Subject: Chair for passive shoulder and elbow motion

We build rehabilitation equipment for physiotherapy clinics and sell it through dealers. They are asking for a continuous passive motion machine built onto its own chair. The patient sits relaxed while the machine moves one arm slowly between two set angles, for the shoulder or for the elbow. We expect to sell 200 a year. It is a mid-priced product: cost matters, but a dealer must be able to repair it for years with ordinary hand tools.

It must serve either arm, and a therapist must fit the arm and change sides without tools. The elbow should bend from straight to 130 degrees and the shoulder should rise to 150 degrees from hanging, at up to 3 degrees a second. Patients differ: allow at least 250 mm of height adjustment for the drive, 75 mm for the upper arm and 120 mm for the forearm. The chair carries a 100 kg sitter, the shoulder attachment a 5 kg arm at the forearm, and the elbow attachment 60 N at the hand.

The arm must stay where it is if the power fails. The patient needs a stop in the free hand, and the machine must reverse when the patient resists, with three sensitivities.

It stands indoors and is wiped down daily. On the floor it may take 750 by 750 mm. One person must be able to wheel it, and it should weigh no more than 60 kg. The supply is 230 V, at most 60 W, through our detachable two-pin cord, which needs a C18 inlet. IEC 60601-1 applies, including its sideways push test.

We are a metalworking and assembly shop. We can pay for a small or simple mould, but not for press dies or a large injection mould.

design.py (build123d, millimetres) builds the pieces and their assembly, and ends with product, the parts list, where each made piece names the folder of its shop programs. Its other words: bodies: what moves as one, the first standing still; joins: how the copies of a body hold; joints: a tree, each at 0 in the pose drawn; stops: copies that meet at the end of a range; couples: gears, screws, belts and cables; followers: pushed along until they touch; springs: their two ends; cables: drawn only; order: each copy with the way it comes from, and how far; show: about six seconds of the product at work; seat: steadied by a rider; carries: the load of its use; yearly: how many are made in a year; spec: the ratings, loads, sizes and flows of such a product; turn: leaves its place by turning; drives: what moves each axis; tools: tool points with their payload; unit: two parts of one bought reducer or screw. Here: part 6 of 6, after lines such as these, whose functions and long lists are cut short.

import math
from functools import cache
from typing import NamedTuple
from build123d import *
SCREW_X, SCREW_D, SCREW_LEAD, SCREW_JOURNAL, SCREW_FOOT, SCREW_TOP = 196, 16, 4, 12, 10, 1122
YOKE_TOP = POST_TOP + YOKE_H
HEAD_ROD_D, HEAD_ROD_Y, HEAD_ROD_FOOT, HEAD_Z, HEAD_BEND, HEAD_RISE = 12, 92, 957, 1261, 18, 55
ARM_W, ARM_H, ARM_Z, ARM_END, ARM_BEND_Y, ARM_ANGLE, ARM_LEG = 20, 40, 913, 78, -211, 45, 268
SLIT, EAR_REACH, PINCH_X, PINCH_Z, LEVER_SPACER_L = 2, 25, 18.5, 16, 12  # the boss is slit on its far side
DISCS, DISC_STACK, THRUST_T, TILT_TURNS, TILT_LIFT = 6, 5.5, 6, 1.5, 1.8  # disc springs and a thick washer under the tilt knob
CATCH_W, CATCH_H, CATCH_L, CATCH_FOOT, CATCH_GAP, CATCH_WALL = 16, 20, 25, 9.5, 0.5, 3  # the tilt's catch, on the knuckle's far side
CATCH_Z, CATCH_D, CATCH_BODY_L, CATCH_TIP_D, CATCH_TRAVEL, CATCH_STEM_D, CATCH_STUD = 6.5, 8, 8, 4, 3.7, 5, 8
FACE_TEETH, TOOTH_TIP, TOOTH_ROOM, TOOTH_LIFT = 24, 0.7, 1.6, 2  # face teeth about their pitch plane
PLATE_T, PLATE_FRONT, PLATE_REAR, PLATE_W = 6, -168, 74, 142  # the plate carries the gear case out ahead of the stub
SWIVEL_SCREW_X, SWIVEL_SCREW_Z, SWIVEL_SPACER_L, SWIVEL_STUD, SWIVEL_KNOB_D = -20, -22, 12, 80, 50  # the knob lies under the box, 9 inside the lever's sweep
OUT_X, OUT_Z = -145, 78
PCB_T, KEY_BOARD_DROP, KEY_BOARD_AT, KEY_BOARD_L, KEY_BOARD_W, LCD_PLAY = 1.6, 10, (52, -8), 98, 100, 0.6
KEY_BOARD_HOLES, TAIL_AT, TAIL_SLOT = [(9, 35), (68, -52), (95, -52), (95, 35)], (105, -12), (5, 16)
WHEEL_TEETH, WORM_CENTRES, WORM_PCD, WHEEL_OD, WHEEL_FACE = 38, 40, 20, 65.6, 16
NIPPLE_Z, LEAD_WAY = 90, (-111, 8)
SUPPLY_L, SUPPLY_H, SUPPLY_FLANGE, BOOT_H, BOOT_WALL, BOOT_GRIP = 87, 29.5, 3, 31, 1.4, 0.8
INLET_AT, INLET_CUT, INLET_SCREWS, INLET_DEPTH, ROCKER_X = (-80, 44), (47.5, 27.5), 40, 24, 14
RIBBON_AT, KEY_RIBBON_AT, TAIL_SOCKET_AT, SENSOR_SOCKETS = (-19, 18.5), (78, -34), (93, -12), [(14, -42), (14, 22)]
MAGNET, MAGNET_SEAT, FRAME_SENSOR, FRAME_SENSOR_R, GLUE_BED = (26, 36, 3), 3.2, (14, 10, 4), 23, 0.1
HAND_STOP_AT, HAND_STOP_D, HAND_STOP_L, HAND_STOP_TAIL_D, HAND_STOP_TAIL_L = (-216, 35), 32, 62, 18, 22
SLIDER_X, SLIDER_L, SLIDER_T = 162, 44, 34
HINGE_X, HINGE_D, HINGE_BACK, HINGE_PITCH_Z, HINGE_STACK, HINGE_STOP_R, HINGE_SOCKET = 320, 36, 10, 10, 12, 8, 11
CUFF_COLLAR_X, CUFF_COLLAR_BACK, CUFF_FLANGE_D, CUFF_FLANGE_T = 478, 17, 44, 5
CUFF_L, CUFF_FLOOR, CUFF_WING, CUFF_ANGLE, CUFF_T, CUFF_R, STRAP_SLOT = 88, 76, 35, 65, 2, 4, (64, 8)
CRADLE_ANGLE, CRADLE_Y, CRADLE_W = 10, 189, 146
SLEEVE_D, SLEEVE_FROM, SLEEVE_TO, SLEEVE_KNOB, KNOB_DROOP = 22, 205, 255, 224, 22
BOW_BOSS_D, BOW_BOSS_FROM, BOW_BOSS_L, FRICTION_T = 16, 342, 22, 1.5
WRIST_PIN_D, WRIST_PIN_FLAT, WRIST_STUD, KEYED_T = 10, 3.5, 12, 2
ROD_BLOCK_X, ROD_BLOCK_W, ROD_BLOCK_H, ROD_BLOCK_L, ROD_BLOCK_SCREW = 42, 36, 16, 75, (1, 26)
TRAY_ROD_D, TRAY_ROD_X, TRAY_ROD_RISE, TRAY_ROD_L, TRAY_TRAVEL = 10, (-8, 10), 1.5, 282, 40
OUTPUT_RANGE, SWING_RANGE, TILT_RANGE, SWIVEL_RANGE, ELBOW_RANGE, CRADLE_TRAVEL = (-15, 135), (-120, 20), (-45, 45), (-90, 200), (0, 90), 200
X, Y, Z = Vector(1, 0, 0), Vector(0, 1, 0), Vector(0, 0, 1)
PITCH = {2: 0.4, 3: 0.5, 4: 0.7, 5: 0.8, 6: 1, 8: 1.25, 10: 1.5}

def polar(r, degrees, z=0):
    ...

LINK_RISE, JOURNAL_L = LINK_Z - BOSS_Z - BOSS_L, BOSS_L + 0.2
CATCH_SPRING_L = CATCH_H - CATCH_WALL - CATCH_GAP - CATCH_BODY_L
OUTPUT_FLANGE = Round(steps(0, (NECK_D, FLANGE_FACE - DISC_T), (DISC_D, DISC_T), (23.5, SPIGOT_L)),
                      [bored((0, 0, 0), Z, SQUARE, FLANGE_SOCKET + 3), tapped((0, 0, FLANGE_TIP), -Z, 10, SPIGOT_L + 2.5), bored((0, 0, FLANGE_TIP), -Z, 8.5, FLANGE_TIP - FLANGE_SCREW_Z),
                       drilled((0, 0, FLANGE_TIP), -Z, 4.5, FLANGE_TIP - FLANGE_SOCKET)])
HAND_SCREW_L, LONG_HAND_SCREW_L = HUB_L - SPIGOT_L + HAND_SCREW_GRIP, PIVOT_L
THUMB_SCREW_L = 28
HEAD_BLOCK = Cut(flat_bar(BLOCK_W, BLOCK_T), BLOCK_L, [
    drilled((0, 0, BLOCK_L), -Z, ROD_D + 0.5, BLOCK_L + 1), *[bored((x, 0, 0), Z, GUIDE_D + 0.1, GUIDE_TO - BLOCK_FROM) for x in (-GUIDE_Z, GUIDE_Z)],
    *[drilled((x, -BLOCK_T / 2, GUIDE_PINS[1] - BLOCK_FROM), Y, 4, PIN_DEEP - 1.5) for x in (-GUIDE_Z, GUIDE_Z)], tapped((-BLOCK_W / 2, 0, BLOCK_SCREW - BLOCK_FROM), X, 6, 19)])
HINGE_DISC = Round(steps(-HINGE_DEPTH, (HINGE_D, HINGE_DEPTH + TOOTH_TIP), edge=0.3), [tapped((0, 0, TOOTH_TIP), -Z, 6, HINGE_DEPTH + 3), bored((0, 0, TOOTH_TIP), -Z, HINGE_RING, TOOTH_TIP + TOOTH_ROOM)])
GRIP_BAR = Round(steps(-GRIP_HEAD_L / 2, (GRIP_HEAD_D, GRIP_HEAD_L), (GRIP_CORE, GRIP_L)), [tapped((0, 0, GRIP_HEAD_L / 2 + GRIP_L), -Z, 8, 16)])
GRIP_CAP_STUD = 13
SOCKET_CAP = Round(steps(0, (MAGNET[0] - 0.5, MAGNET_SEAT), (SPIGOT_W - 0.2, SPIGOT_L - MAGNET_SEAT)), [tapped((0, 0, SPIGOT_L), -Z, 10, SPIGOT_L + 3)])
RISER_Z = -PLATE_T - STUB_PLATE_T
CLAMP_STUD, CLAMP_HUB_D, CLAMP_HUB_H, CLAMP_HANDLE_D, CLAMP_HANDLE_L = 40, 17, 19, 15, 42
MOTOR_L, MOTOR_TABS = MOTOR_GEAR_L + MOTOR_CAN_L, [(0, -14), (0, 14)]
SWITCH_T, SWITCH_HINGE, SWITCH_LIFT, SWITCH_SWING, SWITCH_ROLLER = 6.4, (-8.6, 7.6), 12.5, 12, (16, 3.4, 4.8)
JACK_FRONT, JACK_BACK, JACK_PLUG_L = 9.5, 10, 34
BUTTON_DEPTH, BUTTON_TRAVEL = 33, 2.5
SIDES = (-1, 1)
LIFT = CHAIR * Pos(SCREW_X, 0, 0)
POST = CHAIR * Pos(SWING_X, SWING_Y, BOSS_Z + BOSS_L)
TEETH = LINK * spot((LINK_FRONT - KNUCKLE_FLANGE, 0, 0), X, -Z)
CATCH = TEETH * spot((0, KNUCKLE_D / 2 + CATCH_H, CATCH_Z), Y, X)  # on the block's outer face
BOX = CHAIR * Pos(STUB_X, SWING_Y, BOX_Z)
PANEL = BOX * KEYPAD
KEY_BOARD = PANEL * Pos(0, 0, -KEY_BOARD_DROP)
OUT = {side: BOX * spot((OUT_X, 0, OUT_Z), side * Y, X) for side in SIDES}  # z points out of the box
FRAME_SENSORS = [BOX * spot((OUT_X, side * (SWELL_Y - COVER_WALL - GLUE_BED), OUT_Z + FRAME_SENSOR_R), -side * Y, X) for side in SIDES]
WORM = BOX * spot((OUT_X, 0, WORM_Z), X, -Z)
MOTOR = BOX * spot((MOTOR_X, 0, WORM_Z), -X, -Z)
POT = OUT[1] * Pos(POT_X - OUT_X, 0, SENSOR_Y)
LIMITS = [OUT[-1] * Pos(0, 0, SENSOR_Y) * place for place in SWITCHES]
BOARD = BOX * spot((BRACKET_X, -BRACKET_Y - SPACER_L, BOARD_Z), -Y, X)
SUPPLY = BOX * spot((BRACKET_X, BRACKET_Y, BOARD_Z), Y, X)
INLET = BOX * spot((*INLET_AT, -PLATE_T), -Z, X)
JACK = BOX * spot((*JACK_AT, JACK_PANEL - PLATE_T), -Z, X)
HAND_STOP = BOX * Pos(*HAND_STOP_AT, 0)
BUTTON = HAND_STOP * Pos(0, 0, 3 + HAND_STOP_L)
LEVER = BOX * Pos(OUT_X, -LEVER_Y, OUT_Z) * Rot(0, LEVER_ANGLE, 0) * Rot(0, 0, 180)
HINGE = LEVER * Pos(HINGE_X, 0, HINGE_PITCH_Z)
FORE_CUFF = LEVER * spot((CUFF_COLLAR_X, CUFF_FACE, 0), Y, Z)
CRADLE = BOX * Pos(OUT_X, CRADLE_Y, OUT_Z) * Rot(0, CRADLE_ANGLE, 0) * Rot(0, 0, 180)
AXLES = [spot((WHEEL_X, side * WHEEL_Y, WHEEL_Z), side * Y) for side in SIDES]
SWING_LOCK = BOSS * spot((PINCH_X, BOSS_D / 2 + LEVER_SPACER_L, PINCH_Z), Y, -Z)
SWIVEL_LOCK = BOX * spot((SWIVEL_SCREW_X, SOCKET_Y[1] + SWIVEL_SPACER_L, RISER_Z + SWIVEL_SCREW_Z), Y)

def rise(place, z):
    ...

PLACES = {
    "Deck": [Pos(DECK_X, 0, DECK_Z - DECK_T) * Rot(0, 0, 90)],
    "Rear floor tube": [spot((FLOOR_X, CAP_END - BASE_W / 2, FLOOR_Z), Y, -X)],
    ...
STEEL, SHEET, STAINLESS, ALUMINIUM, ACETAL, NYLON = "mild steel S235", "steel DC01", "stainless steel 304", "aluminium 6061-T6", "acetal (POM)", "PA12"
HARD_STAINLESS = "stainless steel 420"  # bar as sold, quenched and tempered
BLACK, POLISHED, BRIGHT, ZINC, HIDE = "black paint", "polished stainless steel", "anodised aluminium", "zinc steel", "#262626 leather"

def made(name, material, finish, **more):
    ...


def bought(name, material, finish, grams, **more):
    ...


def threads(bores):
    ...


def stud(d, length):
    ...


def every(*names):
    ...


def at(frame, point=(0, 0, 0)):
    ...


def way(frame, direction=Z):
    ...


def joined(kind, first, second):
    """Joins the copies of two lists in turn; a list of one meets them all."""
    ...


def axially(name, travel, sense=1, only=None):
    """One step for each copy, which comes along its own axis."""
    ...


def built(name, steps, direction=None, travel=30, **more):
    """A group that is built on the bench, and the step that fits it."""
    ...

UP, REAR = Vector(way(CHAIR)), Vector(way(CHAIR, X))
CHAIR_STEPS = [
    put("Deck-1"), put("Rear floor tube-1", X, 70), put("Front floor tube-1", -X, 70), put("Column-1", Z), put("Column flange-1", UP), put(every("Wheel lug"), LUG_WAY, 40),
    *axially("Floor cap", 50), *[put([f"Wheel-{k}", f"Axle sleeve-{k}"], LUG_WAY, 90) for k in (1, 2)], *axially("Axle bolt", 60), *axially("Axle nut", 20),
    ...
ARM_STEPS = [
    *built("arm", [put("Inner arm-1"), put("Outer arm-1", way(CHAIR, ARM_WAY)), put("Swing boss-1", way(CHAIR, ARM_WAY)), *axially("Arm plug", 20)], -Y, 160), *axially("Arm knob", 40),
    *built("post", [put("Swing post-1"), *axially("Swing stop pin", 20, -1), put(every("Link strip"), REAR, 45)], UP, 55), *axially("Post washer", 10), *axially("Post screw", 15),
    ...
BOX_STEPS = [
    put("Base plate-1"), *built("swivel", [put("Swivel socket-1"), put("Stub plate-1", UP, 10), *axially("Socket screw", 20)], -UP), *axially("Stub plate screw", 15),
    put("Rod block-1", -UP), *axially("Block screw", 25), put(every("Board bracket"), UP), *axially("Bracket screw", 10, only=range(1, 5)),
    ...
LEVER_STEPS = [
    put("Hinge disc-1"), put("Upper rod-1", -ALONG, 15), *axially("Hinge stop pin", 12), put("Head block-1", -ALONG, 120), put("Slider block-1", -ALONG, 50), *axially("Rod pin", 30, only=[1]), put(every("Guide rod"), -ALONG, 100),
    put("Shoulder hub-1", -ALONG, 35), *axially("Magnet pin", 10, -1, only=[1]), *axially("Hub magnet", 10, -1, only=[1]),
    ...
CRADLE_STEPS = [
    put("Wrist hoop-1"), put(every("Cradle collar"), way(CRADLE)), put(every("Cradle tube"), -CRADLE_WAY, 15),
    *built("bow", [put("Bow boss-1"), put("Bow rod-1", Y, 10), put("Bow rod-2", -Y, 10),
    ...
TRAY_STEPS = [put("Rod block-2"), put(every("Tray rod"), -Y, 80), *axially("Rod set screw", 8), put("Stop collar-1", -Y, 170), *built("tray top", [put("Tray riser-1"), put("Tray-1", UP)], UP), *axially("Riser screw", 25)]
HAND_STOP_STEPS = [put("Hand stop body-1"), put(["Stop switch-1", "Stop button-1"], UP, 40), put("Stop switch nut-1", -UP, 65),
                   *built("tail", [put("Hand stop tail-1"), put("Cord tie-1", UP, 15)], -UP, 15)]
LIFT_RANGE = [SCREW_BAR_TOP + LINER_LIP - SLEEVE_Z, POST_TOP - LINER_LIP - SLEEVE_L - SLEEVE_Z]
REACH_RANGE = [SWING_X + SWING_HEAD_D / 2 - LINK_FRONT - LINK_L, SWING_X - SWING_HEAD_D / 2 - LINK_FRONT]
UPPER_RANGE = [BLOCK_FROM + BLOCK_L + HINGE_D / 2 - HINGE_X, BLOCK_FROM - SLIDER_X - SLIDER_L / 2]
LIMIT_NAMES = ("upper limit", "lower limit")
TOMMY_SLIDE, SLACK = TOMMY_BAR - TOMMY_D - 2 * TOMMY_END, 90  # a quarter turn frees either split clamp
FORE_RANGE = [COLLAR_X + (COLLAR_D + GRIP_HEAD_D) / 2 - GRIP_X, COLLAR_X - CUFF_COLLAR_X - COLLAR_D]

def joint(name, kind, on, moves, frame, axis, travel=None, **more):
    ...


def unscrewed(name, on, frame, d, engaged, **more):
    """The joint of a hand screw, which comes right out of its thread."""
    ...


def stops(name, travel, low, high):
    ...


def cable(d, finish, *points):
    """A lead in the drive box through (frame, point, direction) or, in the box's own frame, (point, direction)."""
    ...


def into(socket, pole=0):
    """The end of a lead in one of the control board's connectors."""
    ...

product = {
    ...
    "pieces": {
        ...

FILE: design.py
        "Output flange": made("Output flange", STAINLESS, POLISHED, threads=threads(OUTPUT_FLANGE.bores)),
        "Flange screw": {"bought": "ISO4762 M4x20"},
        "Wiper ring": made("Wiper ring", "foam", "black foam"),
        "Shoulder hub": made("Shoulder hub", ALUMINIUM, BRIGHT),
        "Hand screw": made("Hand screw", STAINLESS, POLISHED, threads=stud(10, HAND_SCREW_L)),
        "Guide rod": made("Guide rod", STAINLESS, POLISHED),
        "Head block": made("Head block", ALUMINIUM, BRIGHT, threads=threads(HEAD_BLOCK.holes)),
        "Guide pin": bought("slotted spring pin ISO 8752 4 x 20, heavy duty, 11.24 kN", "spring steel", "oiled spring steel", 1.2),
        "Thumb screw": made("Thumb screw", STAINLESS, POLISHED, threads=stud(6, THUMB_SCREW_L)),
        "Near pivot": made("Near pivot", ALUMINIUM, BRIGHT),
        "Far pivot": made("Far pivot", ALUMINIUM, BRIGHT),
        "Socket cap": made("Socket cap", ALUMINIUM, BRIGHT, threads=threads(SOCKET_CAP.bores)),
        "Hub magnet": bought("ring magnet 36 x 26 x 3, magnetised across, with a notch at its north pole, neodymium", "neodymium", "nickel", 11),
        "Magnet pin": bought("dowel pin ISO 2338 2 x 8, stainless A2", "stainless steel 304", "stainless steel", 0.2),
        "Long hand screw": made("Long hand screw", STAINLESS, POLISHED, threads=stud(10, LONG_HAND_SCREW_L)),
        "Tie bar": made("Tie bar", STAINLESS, POLISHED),
        "Cradle tube": made("Cradle tube", STAINLESS, POLISHED),
        "Pivot set screw": {"bought": "ISO4026 M6x12"},
        "Cradle collar": made("Cradle collar", STAINLESS, BLACK),
        "Wrist hoop": made("Wrist hoop", STAINLESS, POLISHED),
        "Cradle knob": bought("star knob 32, M6x12 stud, DIN 6336", "pa6, glass-filled", "black plastic", 14.7, threads=stud(6, 12)),
        "Slider block": made("Slider block", ALUMINIUM, BRIGHT),
        "Upper rod": made("Upper rod", STAINLESS, POLISHED),
        "Rod pin": bought("slotted spring pin ISO 8752 4 x 24, heavy duty, 11.24 kN", "spring steel", "oiled spring steel", 1.4),
        "Hinge disc": made("Hinge disc", STAINLESS, POLISHED, threads=threads(HINGE_DISC.bores)),
        "Upper cuff": made("Upper cuff", SHEET, BLACK),
        "Upper cuff screw": {"bought": "ISO7380 M4x10", "finish": "blackened steel"},
        "Tooth ring": made("Tooth ring", STAINLESS, POLISHED),
        "Hinge leaf": made("Hinge leaf", STAINLESS, POLISHED),
        "Hinge stop pin": bought("dowel pin ISO 8734 5 x 16, hardened", "hardened steel, 60 HRC", "ground steel", 2.5),
        "Forearm rod": made("Forearm rod", STAINLESS, POLISHED),
        "Guide collar": made("Guide collar", ALUMINIUM, BRIGHT),
        "Grip rod": made("Grip rod", STAINLESS, POLISHED),
        "Cuff collar": made("Cuff collar", ALUMINIUM, BRIGHT),
        "Forearm knob": bought("knurled knob 32, M6 x 12 stud", "pa6 on steel", "black plastic", 16, threads=stud(6, 12)),
        "Forearm cuff": made("Forearm cuff", SHEET, BLACK),
        "Forearm cuff screw": {"bought": "ISO7380 M4x6", "finish": "blackened steel"},
        "Grip bar": made("Grip bar", ALUMINIUM, BRIGHT, threads=threads(GRIP_BAR.bores)),
        "Hand grip": bought("foam handle grip 30 x 110, for a bar of 20", "foam", "#222222 plastic", 9),
        "Grip cap": made("Grip cap", ALUMINIUM, BRIGHT, threads=stud(8, GRIP_CAP_STUD)),
        "Bow rod": made("Bow rod", STAINLESS, POLISHED),
        "Bow stop": made("Bow stop", STAINLESS, "stainless steel"),
        "Bow stop screw": {"bought": "ISO7380 M4x10"},
        "Bow boss": made("Bow boss", STAINLESS, BLACK),
        "Stirrup": made("Stirrup", STEEL, BLACK),
        "Wrist bar": made("Wrist bar", ALUMINIUM, BRIGHT),
        "Wrist grip": bought("foam handle grip 30 x 110, for a bar of 20", "foam", "#222222 plastic", 10),
        "Wrist bar screw": {"bought": "ISO7380 M5x12", "finish": "blackened steel"},
        "Wrist pin": made("Wrist pin", "structural steel S355", BLACK, threads=stud(6, WRIST_STUD)),
        "Friction washer": bought("nylon washer 10.2 x 16 x 1.5", "pa66", "black plastic", 0.2),
        "Keyed washer": made("Keyed washer", STAINLESS, "stainless steel"),
        "Wing nut": {"bought": "DIN315 M6", "finish": "blackened steel"},
        "Tray rod": made("Tray rod", HARD_STAINLESS, POLISHED),
        "Rod set screw": {"bought": "ISO4026 M4x4"},
        "Stop collar": bought("slit clamp collar 10 x 24 x 9", "mild steel", "blackened steel", 24),
        "Tray riser": made("Tray riser", STEEL, BLACK),
        "Riser screw": bought("knurled thumb screw M4 x 20, with collar, head 16 x 9.5", "steel", "blackened steel", 9.7, threads=stud(4, 20)),
        "Tray": made("Tray", SHEET, BLACK),
    },
    "bodies": {
        "chair": ["Deck-1"],
        "left wheel": ["Wheel-1"],
        "right wheel": ["Wheel-2"],
        "handwheel": every("Thrust washer", "Lift screw", "Lift circlip", "Handwheel", "Handwheel pin", "Crank pin"),
        "headrest": every("Headrest rod", "Headrest core", "Headrest roll"),
        "carriage": every("Sleeve", "Nut bridge", "Arm channel", "Channel lid", "Weld nut", "Slide liner", "Floating liner", "Liner screw", "Nut pad", "Lift nut", "Lift nut screw", "Inner arm", "Outer arm",
              "Swing boss", "Arm plug", "Arm knob", "Lever spacer"),
        "swing lock": every("Clamp lever"),
        "post": every("Swing post", "Swing stop pin", "Link strip", "Post washer", "Post screw", "Tommy screw"),
        "tommy bar": every("Tommy bar"),
        "link": every("Link tube", "Knuckle flange", "Link washer", "Tilt spring", "Knob washer"),
        "knuckle": every("Knuckle", "Tilt bush", "Stub", "Tilt stop pin", "Swivel stop pin", "Catch block", "Catch spring"),
        "tilt catch": every("Catch pin", "Catch knob"),
        "tilt knob": every("Tilt knob", "Draw rod", "Draw nut"),
        "box": every("Swivel socket", "Socket screw", "Swivel spacer", "Stub plate", "Stub plate screw", "Base plate", "Gear case", "Case screw", "Grease nipple", "Gear case lid", "Lid screw",
              "Limit pin", "Output bearing", "Worm needle bearing", "Worm bearing", "Motor bell", "Bell screw", "Gearmotor", "Motor screw", "Pot plate", "Potentiometer", "Pot nut", "Switch plate",
              "Limit switch", "Nut strip", "Switch screw", "Board bracket", "Bracket screw", "Board spacer", "Board screw", "Control board", "Power supply", "Mains inlet", "Inlet screw", "Inlet boot",
              "Stop socket", "Stop socket nut", "Stop plug", "Cover", "Cover insert", "Cover screw", "Frame sensor", "Keypad", "Keypad window", "Key board", "Tail socket", "Display",
              "Key board screw", "Key board spacer", "Key board nut", "Supply connector", "Two-pole connector", "Three-pole connector", "Four-pole connector", "Sensor connector", "Ribbon connector", "Hand stop body", "Hand stop tail",
              "Cord tie", "Stop switch", "Stop switch nut", "Block screw", "Tray knob") + ["Rod block-1"],
        "swivel lock": every("Swivel knob"),
        "upper limit": ["Switch lever-1"],
        "lower limit": ["Switch lever-2"],
        "rocker": every("Mains rocker"),
        "stop button": every("Stop button"),
        "tray": every("Tray rod", "Rod set screw", "Stop collar", "Tray riser", "Riser screw", "Tray") + ["Rod block-2"],
        "worm": every("Worm", "Worm bearing ring", "Worm nut", "Coupling", "Coupling screw", "Motor shaft"),
        "pot": every("Pot shaft", "Pot gear", "Pot gear screw"),
        "output": every("Output shaft", "Shaft key", "Worm wheel", "Wheel spacer", "Output bearing ring", "Shaft gear", "Limit cam", "Output flange", "Flange screw", "Wiper ring",
              "Shoulder hub", "Hand screw", "Guide rod", "Head block", "Guide pin", "Near pivot", "Far pivot", "Socket cap", "Hub magnet", "Magnet pin", "Long hand screw", "Tie bar", "Cradle tube",
              "Pivot set screw", "Cradle collar", "Wrist hoop", "Cradle knob") + ["Thumb screw-1"],
        "hinge screw": ["Thumb screw-2"],
        "upper arm": every("Slider block", "Upper rod", "Hinge disc", "Upper cuff", "Upper cuff screw", "Hinge stop pin") + ["Rod pin-1"],
        "forearm": every("Tooth ring", "Hinge leaf", "Forearm rod", "Guide collar") + ["Rod pin-2"],
        "grip": every("Grip rod", "Cuff collar", "Forearm knob", "Forearm cuff", "Forearm cuff screw", "Grip bar", "Hand grip", "Grip cap") + ["Rod pin-3", "Rod pin-4"],
        "bow": every("Bow rod", "Bow stop", "Bow stop screw", "Bow boss"),
        "wrist": every("Stirrup", "Wrist bar", "Wrist grip", "Wrist bar screw", "Wrist pin", "Friction washer", "Keyed washer", "Wing nut"),
    },
    # The knob and nut on the draw rod, the catch's knob, the worm's nut, the liner, flange and bow stop screws, the key board's spacers and all set screws but the headrest's go in with threadlocker.
    # The worm's two angular contact bearings stand back to back, a push fit in the case; clamped by the bell and the nut, they have no end play.
    "joins": [
        *joined("weld", "Deck-1", ["Rear floor tube-1", "Front floor tube-1", "Column-1"]), *joined("weld", "Column-1", "Column flange-1"), *joined("weld", "Rear floor tube-1", "Wheel lug"),
        *joined("press", "Floor cap", ["Rear floor tube-1"] * 2 + ["Front floor tube-1"] * 2),
        *joined("weld", "Seat plate-1", "Lower rail"), *joined("weld", "Lower rail", "Seat rail"),
        *[join for cross in every("Cross tube", "Rear cross tube") for join in joined("weld", cross, "Seat rail")],
        *joined("weld", "Rear cross tube-1", "Upright"), *joined("weld", "Upright", "Upright plug"), *joined("weld", "Screw bar-1", "Upright"),

        *joined("weld", "Rail sleeve", [*every("Seat rail") * 2, "Cross tube-2", "Cross tube-2"]), *joined("weld", "Armrest socket-1", every("Seat rail", "Armrest nut")), *joined("weld", "Armrest plate-1", "Armrest tube-1"),
        *joined("press", "Seat rail plug", "Seat rail"), *joined("press", "Lower rail plug", "Lower rail"),
        *[[f"{name} {a}-1", f"{name} {b}-1", kind] for name in ("Seat", "Back") for a, b, kind in (("foam", "board", "glue"), ("cover", "foam", "glue"), ("panel", "cover", "sew"), ("panel", "board", "glue"))],
        *joined("snap", "Lift circlip-1", "Lift screw-1"),
        *joined("press", "Foot bush-1", "Screw bar-1"), *joined("press", "Head bush-1", "Head yoke-1"), *joined("press", "Handwheel pin-1", ["Handwheel-1", "Lift screw-1"]),
        *joined("glue", "Headrest core-1", [*every("Headrest rod"), "Headrest roll-1"]),
        *joined("weld", "Sleeve", "Nut bridge-1"), *joined("weld", "Arm channel-1", [*every("Sleeve"), "Channel lid-1"]), *joined("weld", "Channel lid-1", "Weld nut-1"),
        *joined("weld", "Outer arm-1", ["Inner arm-1", "Swing boss-1"]), *joined("press", "Arm plug-1", "Inner arm-1"),
        *joined("press", "Swing stop pin", "Swing post-1"), *joined("glue", "Link strip", "Swing post-1"), *joined("weld", "Knuckle flange-1", "Link tube-1"),
        *joined("weld", ["Stub-1", "Catch block-1"], "Knuckle-1"), *joined("press", "Tilt bush-1", "Knuckle-1"), *joined("press", "Tilt stop pin", "Knuckle-1"), *joined("press", "Swivel stop pin-1", "Stub-1"),
        *joined("press", "Limit pin", "Gear case lid-1"), *joined("press", "Output bearing", "Gear case lid"), *joined("press", "Output bearing ring", "Output shaft-1"),
        *joined("press", "Worm-1", "Worm bearing ring"), *joined("press", "Worm needle bearing-1", "Gear case-1"), *joined("press", "Wiper ring", "Output flange"),
        *joined("press", "Cover insert", "Cover-1"), *joined("glue", "Cover-1", every("Keypad", "Frame sensor")), *joined("press", "Inlet boot-1", "Mains inlet-1"),
        *joined("solder", "Key board-1", [*every("Display", "Tail socket", "Sensor connector"), "Ribbon connector-2"]), *joined("solder", "Control board-1", [*every("Supply connector", "Two-pole connector", "Three-pole connector", "Four-pole connector"), "Ribbon connector-1"]),
        *joined("glue", "Hand stop tail-1", "Hand stop body-1"), *joined("rests", "Hand stop tail-1", "Base plate-1"),
        *[join for kind, name in (("press", "Magnet pin"), ("glue", "Hub magnet")) for join in joined(kind, name, every("Shoulder hub", "Near pivot", "Far pivot"))],
        *joined("press", "Guide pin", "Guide rod"), *joined("press", "Guide pin", ["Shoulder hub-1"] * 2 + ["Head block-1"] * 2),
        *joined("press", "Rod pin", ["Upper rod-1", "Forearm rod-1", "Grip rod-1", "Grip rod-1"]), *joined("press", "Rod pin", ["Slider block-1", "Guide collar-1", "Cuff collar-1", "Grip bar-1"]),
        *joined("weld", "Hinge disc-1", "Upper rod-1"), *joined("weld", "Hinge leaf-1", ["Forearm rod-1", "Tooth ring-1"]), *joined("press", "Hinge stop pin", "Hinge disc-1"),
        *joined("press", ["Hand grip-1", "Wrist grip-1"], ["Grip bar-1", "Wrist bar-1"]),
        *joined("weld", "Cradle collar", "Cradle tube"), *joined("weld", "Cradle collar", "Wrist hoop-1"), *joined("weld", "Bow rod", "Bow boss-1"), *joined("weld", "Wrist pin-1", "Stirrup-1"),
        *joined("weld", "Tray-1", "Tray riser-1"), *joined("clamp", "Stop collar-1", "Tray rod-1"),
    ],
    "joints": [
        *[joint(f"{name} wheel", "hinge", "chair", f"{name} wheel", place, Z) for name, place in zip(("left", "right"), AXLES)],
        joint("headrest", "slide", "chair", "headrest", rise(LIFT, YOKE_TOP), Z, (0, HEAD_RISE), comes_out=True, holds_by=["Headrest set screw-1", "Headrest rod-1"]),
        joint("lift", "slide", "chair", "carriage", rise(LIFT, ARM_Z), Z, LIFT_RANGE, holds_by=["Lift screw-1", "Lift nut-1"]),
        joint("handwheel", "hinge", "chair", "handwheel", rise(LIFT, YOKE_TOP), Z),
        joint("tommy bar", "slide", "post", "tommy bar", PLACES["Tommy bar"][0], -Z, (0, TOMMY_SLIDE), holds_by="hand"),
        unscrewed("swing lock", "carriage", SWING_LOCK, 6, CLAMP_STUD - LEVER_SPACER_L, after={"tommy bar": TOMMY_SLIDE}),
        # The box passes over the backrest's corner with the lift at its top, the link drawn in, and its nose turned outward.
        joint("swing", "hinge", "carriage", "post", POST, Z, SWING_RANGE, holds_by=["Swing boss-1", "Swing post-1"],
              after={"swing lock": SLACK, "swivel lock": SLACK, "lift": LIFT_RANGE[1], "reach": REACH_RANGE[1], "swivel": -SWING_RANGE[0]}),
        joint("reach", "slide", "post", "link", rise(POST, LINK_RISE), X, REACH_RANGE, holds_by=["Tommy screw-1", "Link tube-1"]),
        joint("tilt", "turn-slide", "link", "knuckle", TEETH, -Z, {"slide": [0, TILT_LIFT], "turn": list(TILT_RANGE)}, holds_by=["Knuckle-1", "Knuckle flange-1"],
              after={"tilt knob": 360 * TILT_TURNS, "tilt catch": CATCH_TRAVEL, "tilt.slide": TILT_LIFT}),
        joint("tilt catch", "slide", "knuckle", "tilt catch", CATCH, Z, (0, CATCH_TRAVEL)),
        joint("tilt knob", "screw", "knuckle", "tilt knob", PLACES["Tilt knob"][0], Z, (0, 360 * TILT_TURNS), pitch=PITCH[8]),
        unscrewed("swivel lock", "box", SWIVEL_LOCK, 8, SWIVEL_STUD - SWIVEL_SPACER_L),
        # The cradle passes the backrest when it stands upright.
        joint("swivel", "hinge", "knuckle", "box", BOX, Z, SWIVEL_RANGE, after={"swivel lock": SLACK, "output": 90 - CRADLE_ANGLE}, holds_by=["Swivel socket-1", "Stub-1"]),
        joint("output", "hinge", "box", "output", OUT[1], Z, OUTPUT_RANGE),
        joint("worm", "hinge", "box", "worm", WORM, Z),
        joint("pot", "hinge", "box", "pot", POT, Z),
        joint("upper arm length", "slide", "output", "upper arm", LEVER * Pos(SLIDER_X, 0, 0), X, UPPER_RANGE, holds_by=["Thumb screw-1", "Upper rod-1"]),
        unscrewed("hinge screw", "upper arm", HINGE, 6, THUMB_SCREW_L - HINGE_STACK),
        joint("lever hinge", "turn-slide", "upper arm", "forearm", HINGE, Z, {"slide": [0, TOOTH_LIFT], "turn": list(ELBOW_RANGE)}, after={"hinge screw": 900, "lever hinge.slide": TOOTH_LIFT}, holds_by=["Tooth ring-1", "Hinge disc-1"]),
        joint("forearm length", "slide", "forearm", "grip", LEVER * Pos(CUFF_COLLAR_X, 0, 0), X, FORE_RANGE, holds_by=["Forearm knob-1", "Forearm rod-1"]),
        joint("cradle length", "slide", "output", "bow", CRADLE * Pos(SLEEVE_KNOB, 0, 0), X, (0, CRADLE_TRAVEL), holds_by=["Cradle knob-2", "Bow rod-2"]),
        joint("wrist", "hinge", "bow", "wrist", CRADLE * Pos(BOW_BOSS_FROM, 0, 0), X, holds_by=["Friction washer-1", "Bow boss-1"]),
        joint("tray", "slide", "box", "tray", BOX * Pos(ROD_BLOCK_X, 0, RISER_Z - ROD_BLOCK_H / 2), -Y, (-ROD_BLOCK_L, TRAY_TRAVEL), comes_out=True, holds_by=["Tray knob-1", "Tray rod-1"]),
        joint("mains switch", "hinge", "box", "rocker", INLET * Pos(ROCKER_X, 0, 2), X, (0, 18)),
        joint("stop button", "slide", "box", "stop button", BUTTON, -Z, (0, BUTTON_TRAVEL)),
        *[joint(name, "hinge", "box", name, place * Pos(*SWITCH_HINGE, SWITCH_T / 2), Z, (-SWITCH_SWING, 0)) for name, place in zip(LIMIT_NAMES, LIMITS)],
    ],
    "stops": [
        *stops("lift", LIFT_RANGE, ["Slide liner-1", "Screw bar-1"], ["Slide liner-2", "Head yoke-1"]),
        *stops("swing", SWING_RANGE, *[["Swing stop pin-1", "Swing boss-1"]] * 2),
        *stops("reach", REACH_RANGE, ["Link washer-1", "Swing post-1"], ["Knuckle flange-1", "Swing post-1"]),
        {"joint": "tilt knob", "at": 360 * TILT_TURNS, "between": ["Draw nut-1", "Knuckle-1"]},
        *stops("tilt catch", (0, CATCH_TRAVEL), ["Catch knob-1", "Catch block-1"], ["Catch pin-1", "Catch block-1"]),
        *stops("swivel", SWIVEL_RANGE, *[["Swivel stop pin-1", "Stub plate-1"]] * 2),
        *stops("upper arm length", UPPER_RANGE, ["Hinge disc-1", "Head block-1"], ["Slider block-1", "Head block-1"]),
        *stops("forearm length", FORE_RANGE, ["Grip bar-1", "Guide collar-1"], ["Cuff collar-1", "Guide collar-1"]),
        *stops("cradle length", (0, CRADLE_TRAVEL), ["Bow stop screw-2", "Near pivot-1"], ["Bow stop-2", "Cradle collar-2"]),
        {"joint": "tray", "at": TRAY_TRAVEL, "between": ["Stop collar-1", "Stub plate-1"]},
    ],
    "couples": [
        {"follows": "handwheel", "drive": "lift", "ratio": -360 / SCREW_LEAD, "between": ["Lift screw-1", "Lift nut-1"], "unit": True},
        {"follows": "worm", "drive": "output", "ratio": WHEEL_TEETH, "between": ["Worm-1", "Worm wheel-1"], "unit": True},
        {"follows": "pot", "drive": "output", "ratio": -1, "between": ["Pot gear-1", "Shaft gear-1"]},
    ],
    "followers": [{"joint": name, "between": [lever, "Limit cam-1"], "toward": 1} for name, lever in zip(LIMIT_NAMES, every("Switch lever"))],
    "springs": [{"copy": "Catch spring-1", "from": ["knuckle", at(CATCH, (0, 0, -CATCH_WALL))], "to": ["tilt catch", at(CATCH, (0, 0, -CATCH_WALL - CATCH_SPRING_L))]}],
    "drives": [{"joint": "output", "by": ["Gearmotor-1", "Motor shaft-1"], "rated": 45, "peak": 54, "speed": 3}],
    "tools": [{"on": "Forearm cuff-1", "at": at(FORE_CUFF, (0, 0, CUFF_T)), "payload_kg": 5}],
    # Mains, 230 V 0.3 A: inlet with two fuses and a two-pole switch, under its boot -> double-insulated live and neutral leads -> potted power supply. Class II: two pins, no earth.
    # 24 V rail, 2.5 A, from the power supply -> supply leads -> control board J1, of another series than the motor's plug beside it; 2 A fuse.
    # 5 V rail, 0.5 A, from the R-78E converter on the control board: processor, sensors, display and keys.
    # Gearmotor, 0.9 A at 45 N m: DRV8870 bridge, limited to 1.06 A -> both limit switches and the shunt in one lead, relay K1 in the other -> J2 -> motor leads. The worm locks itself, so there is no brake.
    # Limit switches, normally closed, on J4, whose plug fits no other socket: lower on pins 1 and 2, upper on 3 and 4. Each breaks the motor's own lead, and a diode across it lets the drive run back.
    #   A suppressor diode from that lead to ground takes the winding's kick as a switch opens, and guards those diodes and the shunt's amplifier.
    # Overload: the shunt in the motor's lead -> INA240 -> ADC7, which reads true while the bridge chops. The processor learns the current of each way over the first cycle, and reverses
    #   when it leaves a band about that curve, upward or downward, and always at 0.95 A. For 5, 10 or 15 N m the band is 100, 200 or 300 mA while the worm lifts. While it lowers, the band
    #   is 17, 34 or 51 mA (7, 14 or 21 counts, averaged over 0.1 s): whatever holds the arm up first takes its weight off the worm, and the current falls.
    # Hand stop, normally closed, through J5 and the GX12 socket: in the coil feed of K1, which holds itself. Once it has dropped, only the start key's own contact pulls it in.
    #   Its second channel: HOLD -> divider -> INT1, which turns the bridge off. K1 closes without current; before each run the processor pulses the bridge with K1 out, and any current shows a stuck contact.
    # Watchdog: K1's coil returns through a transistor, which the processor turns off at the end of each run. When its pulses stop, a MAX6369 pulls that gate and its reset low
    #   for 100 ms or more; K1 lets go in 7 ms, and stays out.
    # Potentiometer: J3 -> ADC0, three cores; a broken wiper reads zero, outside the range.
    # Frame sensors: three-core leads -> key board J4, J5 -> ribbon -> ADC6, ADC1. By its magnet's clocking they tell which frame is on and which way, and check the potentiometer.
    # Display and keypad: J6 -> 20-core ribbon -> key board; the keypad's tail -> its J3.
    "cables": [
        *[cable(2.8, finish, (INLET, (ROCKER_X, 4 * side, -INLET_DEPTH - 6), -Z), (INLET, (ROCKER_X, 4 * side, -PLATE_T - BOOT_H - 6), -Z), (SUPPLY, (1 - SUPPLY_L / 2, 7, 17 - 4 * side), X))
          for side, finish in zip(SIDES, ("brown PVC", "blue PVC"))],
        *[cable(1.6, finish, (SUPPLY, (SUPPLY_L / 2 - 1, 4 - 8 * k, 17), X), ((60, 28, 64 + 6 * k), -Y), ((60, -44, 68 + 4 * k), -Y), ((46, -60, 66 + 3 * k), -X), into("supply", k))
          for k, finish in enumerate(("red PVC", "black PVC"))],
        *[cable(1.6, finish, (MOTOR, (*MOTOR_TABS[k], -MOTOR_L - 5), -Z), ((62 + 2 * k, 2 - 28 * k, 34 + 4 * k), -Y), ((60, -48, 40 + 4 * k), (-1, -3, 1)), ((46, -60, 48 + 3 * k), -X), into("motor", k))
          for k, finish in enumerate(("red PVC", "black PVC"))],
        *[cable(1.2, finish, (POT, (5 * k - 5, -16.5, -3.55), -Y), ((-90 + 3 * k, 14, 106), (1, -3, 0)), ((-70 + 2 * k, -30, 100), (1, -2, -1)), ((-56 + 2 * k, -59, 82), (1, 0, -2)), into("angle", k))
          for k, finish in enumerate(("red PVC", "yellow PVC", "black PVC"))],
        *[cable(1.6, "grey PVC", (place, (16 * k - 8, -7.5, SWITCH_T / 2), side * Z), ((-118, -52 - 2 * k, OUT_Z + 44 * side), (3, 0, -side)), ((-66, -59 - 2 * k, 58 + 9 * side), (2, 0, -side)), into("limits", pole + k))
          for side, place, pole in zip(SIDES, LIMITS, (2, 0)) for k in range(2)],
        *[cable(1.2, "orange PVC", (JACK, (5.4 * k - 2.7, 0, -JACK_BACK), -Z), ((-122 + 4 * k, 41, 15 - k), (1, -1, -0.3)), *[((LEAD_WAY[0] - 1 + 2 * k, y, LEAD_WAY[1]), -Y) for y in (28, -28)],
                ((-96, -46 + 3 * k, 14), (2, -1, 1)), ((-62 + 2 * k, -61, 36 - 2 * k), (2, 0, 1.5)), into("hand stop", k)) for k in range(2)],
        *[cable(2.2, "black PVC", (place, (FRAME_SENSOR[0] / 2 - 1, 0, FRAME_SENSOR[2] / 2), (1, 0, 0.3)), ((-124, side * 65, 112), (2, -side, 2)), ((-110, y + side * 10, 126), (1, -side, 0.3)),
                (KEY_BOARD, (x - 1, y, -PCB_T - 7), X)) for side, place, (x, y) in zip(SIDES, FRAME_SENSORS, SENSOR_SOCKETS)],
        cable(0.3, "#c6f5dc plastic", (PANEL, (*TAIL_AT, 0), -Z), (KEY_BOARD, (TAIL_AT[0] + 4, TAIL_AT[1], -4), -Z), (KEY_BOARD, (TAIL_AT[0] - 1, TAIL_AT[1], -7), (-1, 0, 0.3)),
              (KEY_BOARD, (TAIL_SOCKET_AT[0] + 2, TAIL_SOCKET_AT[1], -PCB_T - 1.3), -X)),
        cable(1, "grey PVC", (BOARD, (RIBBON_AT[0], RIBBON_AT[1] + 3.6, PCB_T + 11), Y), ((-26, -32, 94), Y), ((-26, -8, 76), (0, 2, -1)), ((-28, 10, 86), Z), (KEY_BOARD, (KEY_RIBBON_AT[0], KEY_RIBBON_AT[1] + 3.6, -PCB_T - 11), -Y)),
        cable(4, "grey rubber", (JACK, (0, 0, JACK_FRONT + 18), Z), ((-142, 40, -53), (-3, -1, 0)), *[(Vector(-172, 56, -54 + 5 * k / 4) + polar(20, -90 * k), polar(1, -90 * k - 90)) for k in range(1, 26)],
              ((-189, 30, -33), (-1, -0.2, -2)), ((-204, 32, -48), (-3, 1, 0)), (HAND_STOP, (0, 0, -HAND_STOP_TAIL_L), Z), (BUTTON, (0, 0, -BUTTON_DEPTH), Z)),
    ],
    "order": [
        *CHAIR_STEPS, *ARM_STEPS, *built("box", BOX_STEPS, UP, 40), *axially("Swivel spacer", 10), *axially("Swivel knob", SWIVEL_STUD + 5), *axially("Stop plug", 15), *built("hand stop", HAND_STOP_STEPS, UP, 30),
        *built("lever", LEVER_STEPS, -Y, 25), *axially("Hand screw", 30), *built("cradle", CRADLE_STEPS, Y, 25), *axially("Long hand screw", 40, only=[1]),
        *built("tray", TRAY_STEPS, Y, 85), *axially("Tray knob", 10),
    ],
    "show": [
        {"move": {"lift": -60}, "seconds": 0.8},
        {"move": {"swing lock": SLACK, "swivel lock": SLACK, "upper arm length": 20, "forearm length": -30, "cradle length": 40}, "seconds": 0.5},
        {"move": {"swing": -20, "swivel": 20, "reach": -20}, "seconds": 0.7},
        {"move": {"swing lock": 0, "swivel lock": 0}, "seconds": 0.3},
        {"move": {"output": OUTPUT_RANGE[0]}, "seconds": 1},
        {"move": {"output": OUTPUT_RANGE[1]}, "seconds": 2.4},
        {"move": {"output": 0}, "seconds": 1.5},
    ],
    # The cuffs' pads and straps, and the detachable mains cord, are accessories and are left off
    "carries": [{"on": ["Seat cover-1"], "newtons": 1000}],
    "seat": "Seat cover-1",
    # It stands to 13 degrees as drawn, and to 7 with every slide run out to the left: it is parked and wheeled with the arm drawn in.
    "spec": {
        "grams": 46700,
        "size": [None, None, 1660], "volts": 230, "watts": 60,
        "loads": [{"on": "Forearm cuff-1", "newtons": 50, "way": [0, 0, -1]}, {"on": "Wrist bar-1", "newtons": 60, "way": way(CRADLE, -Z)}],
    },
}
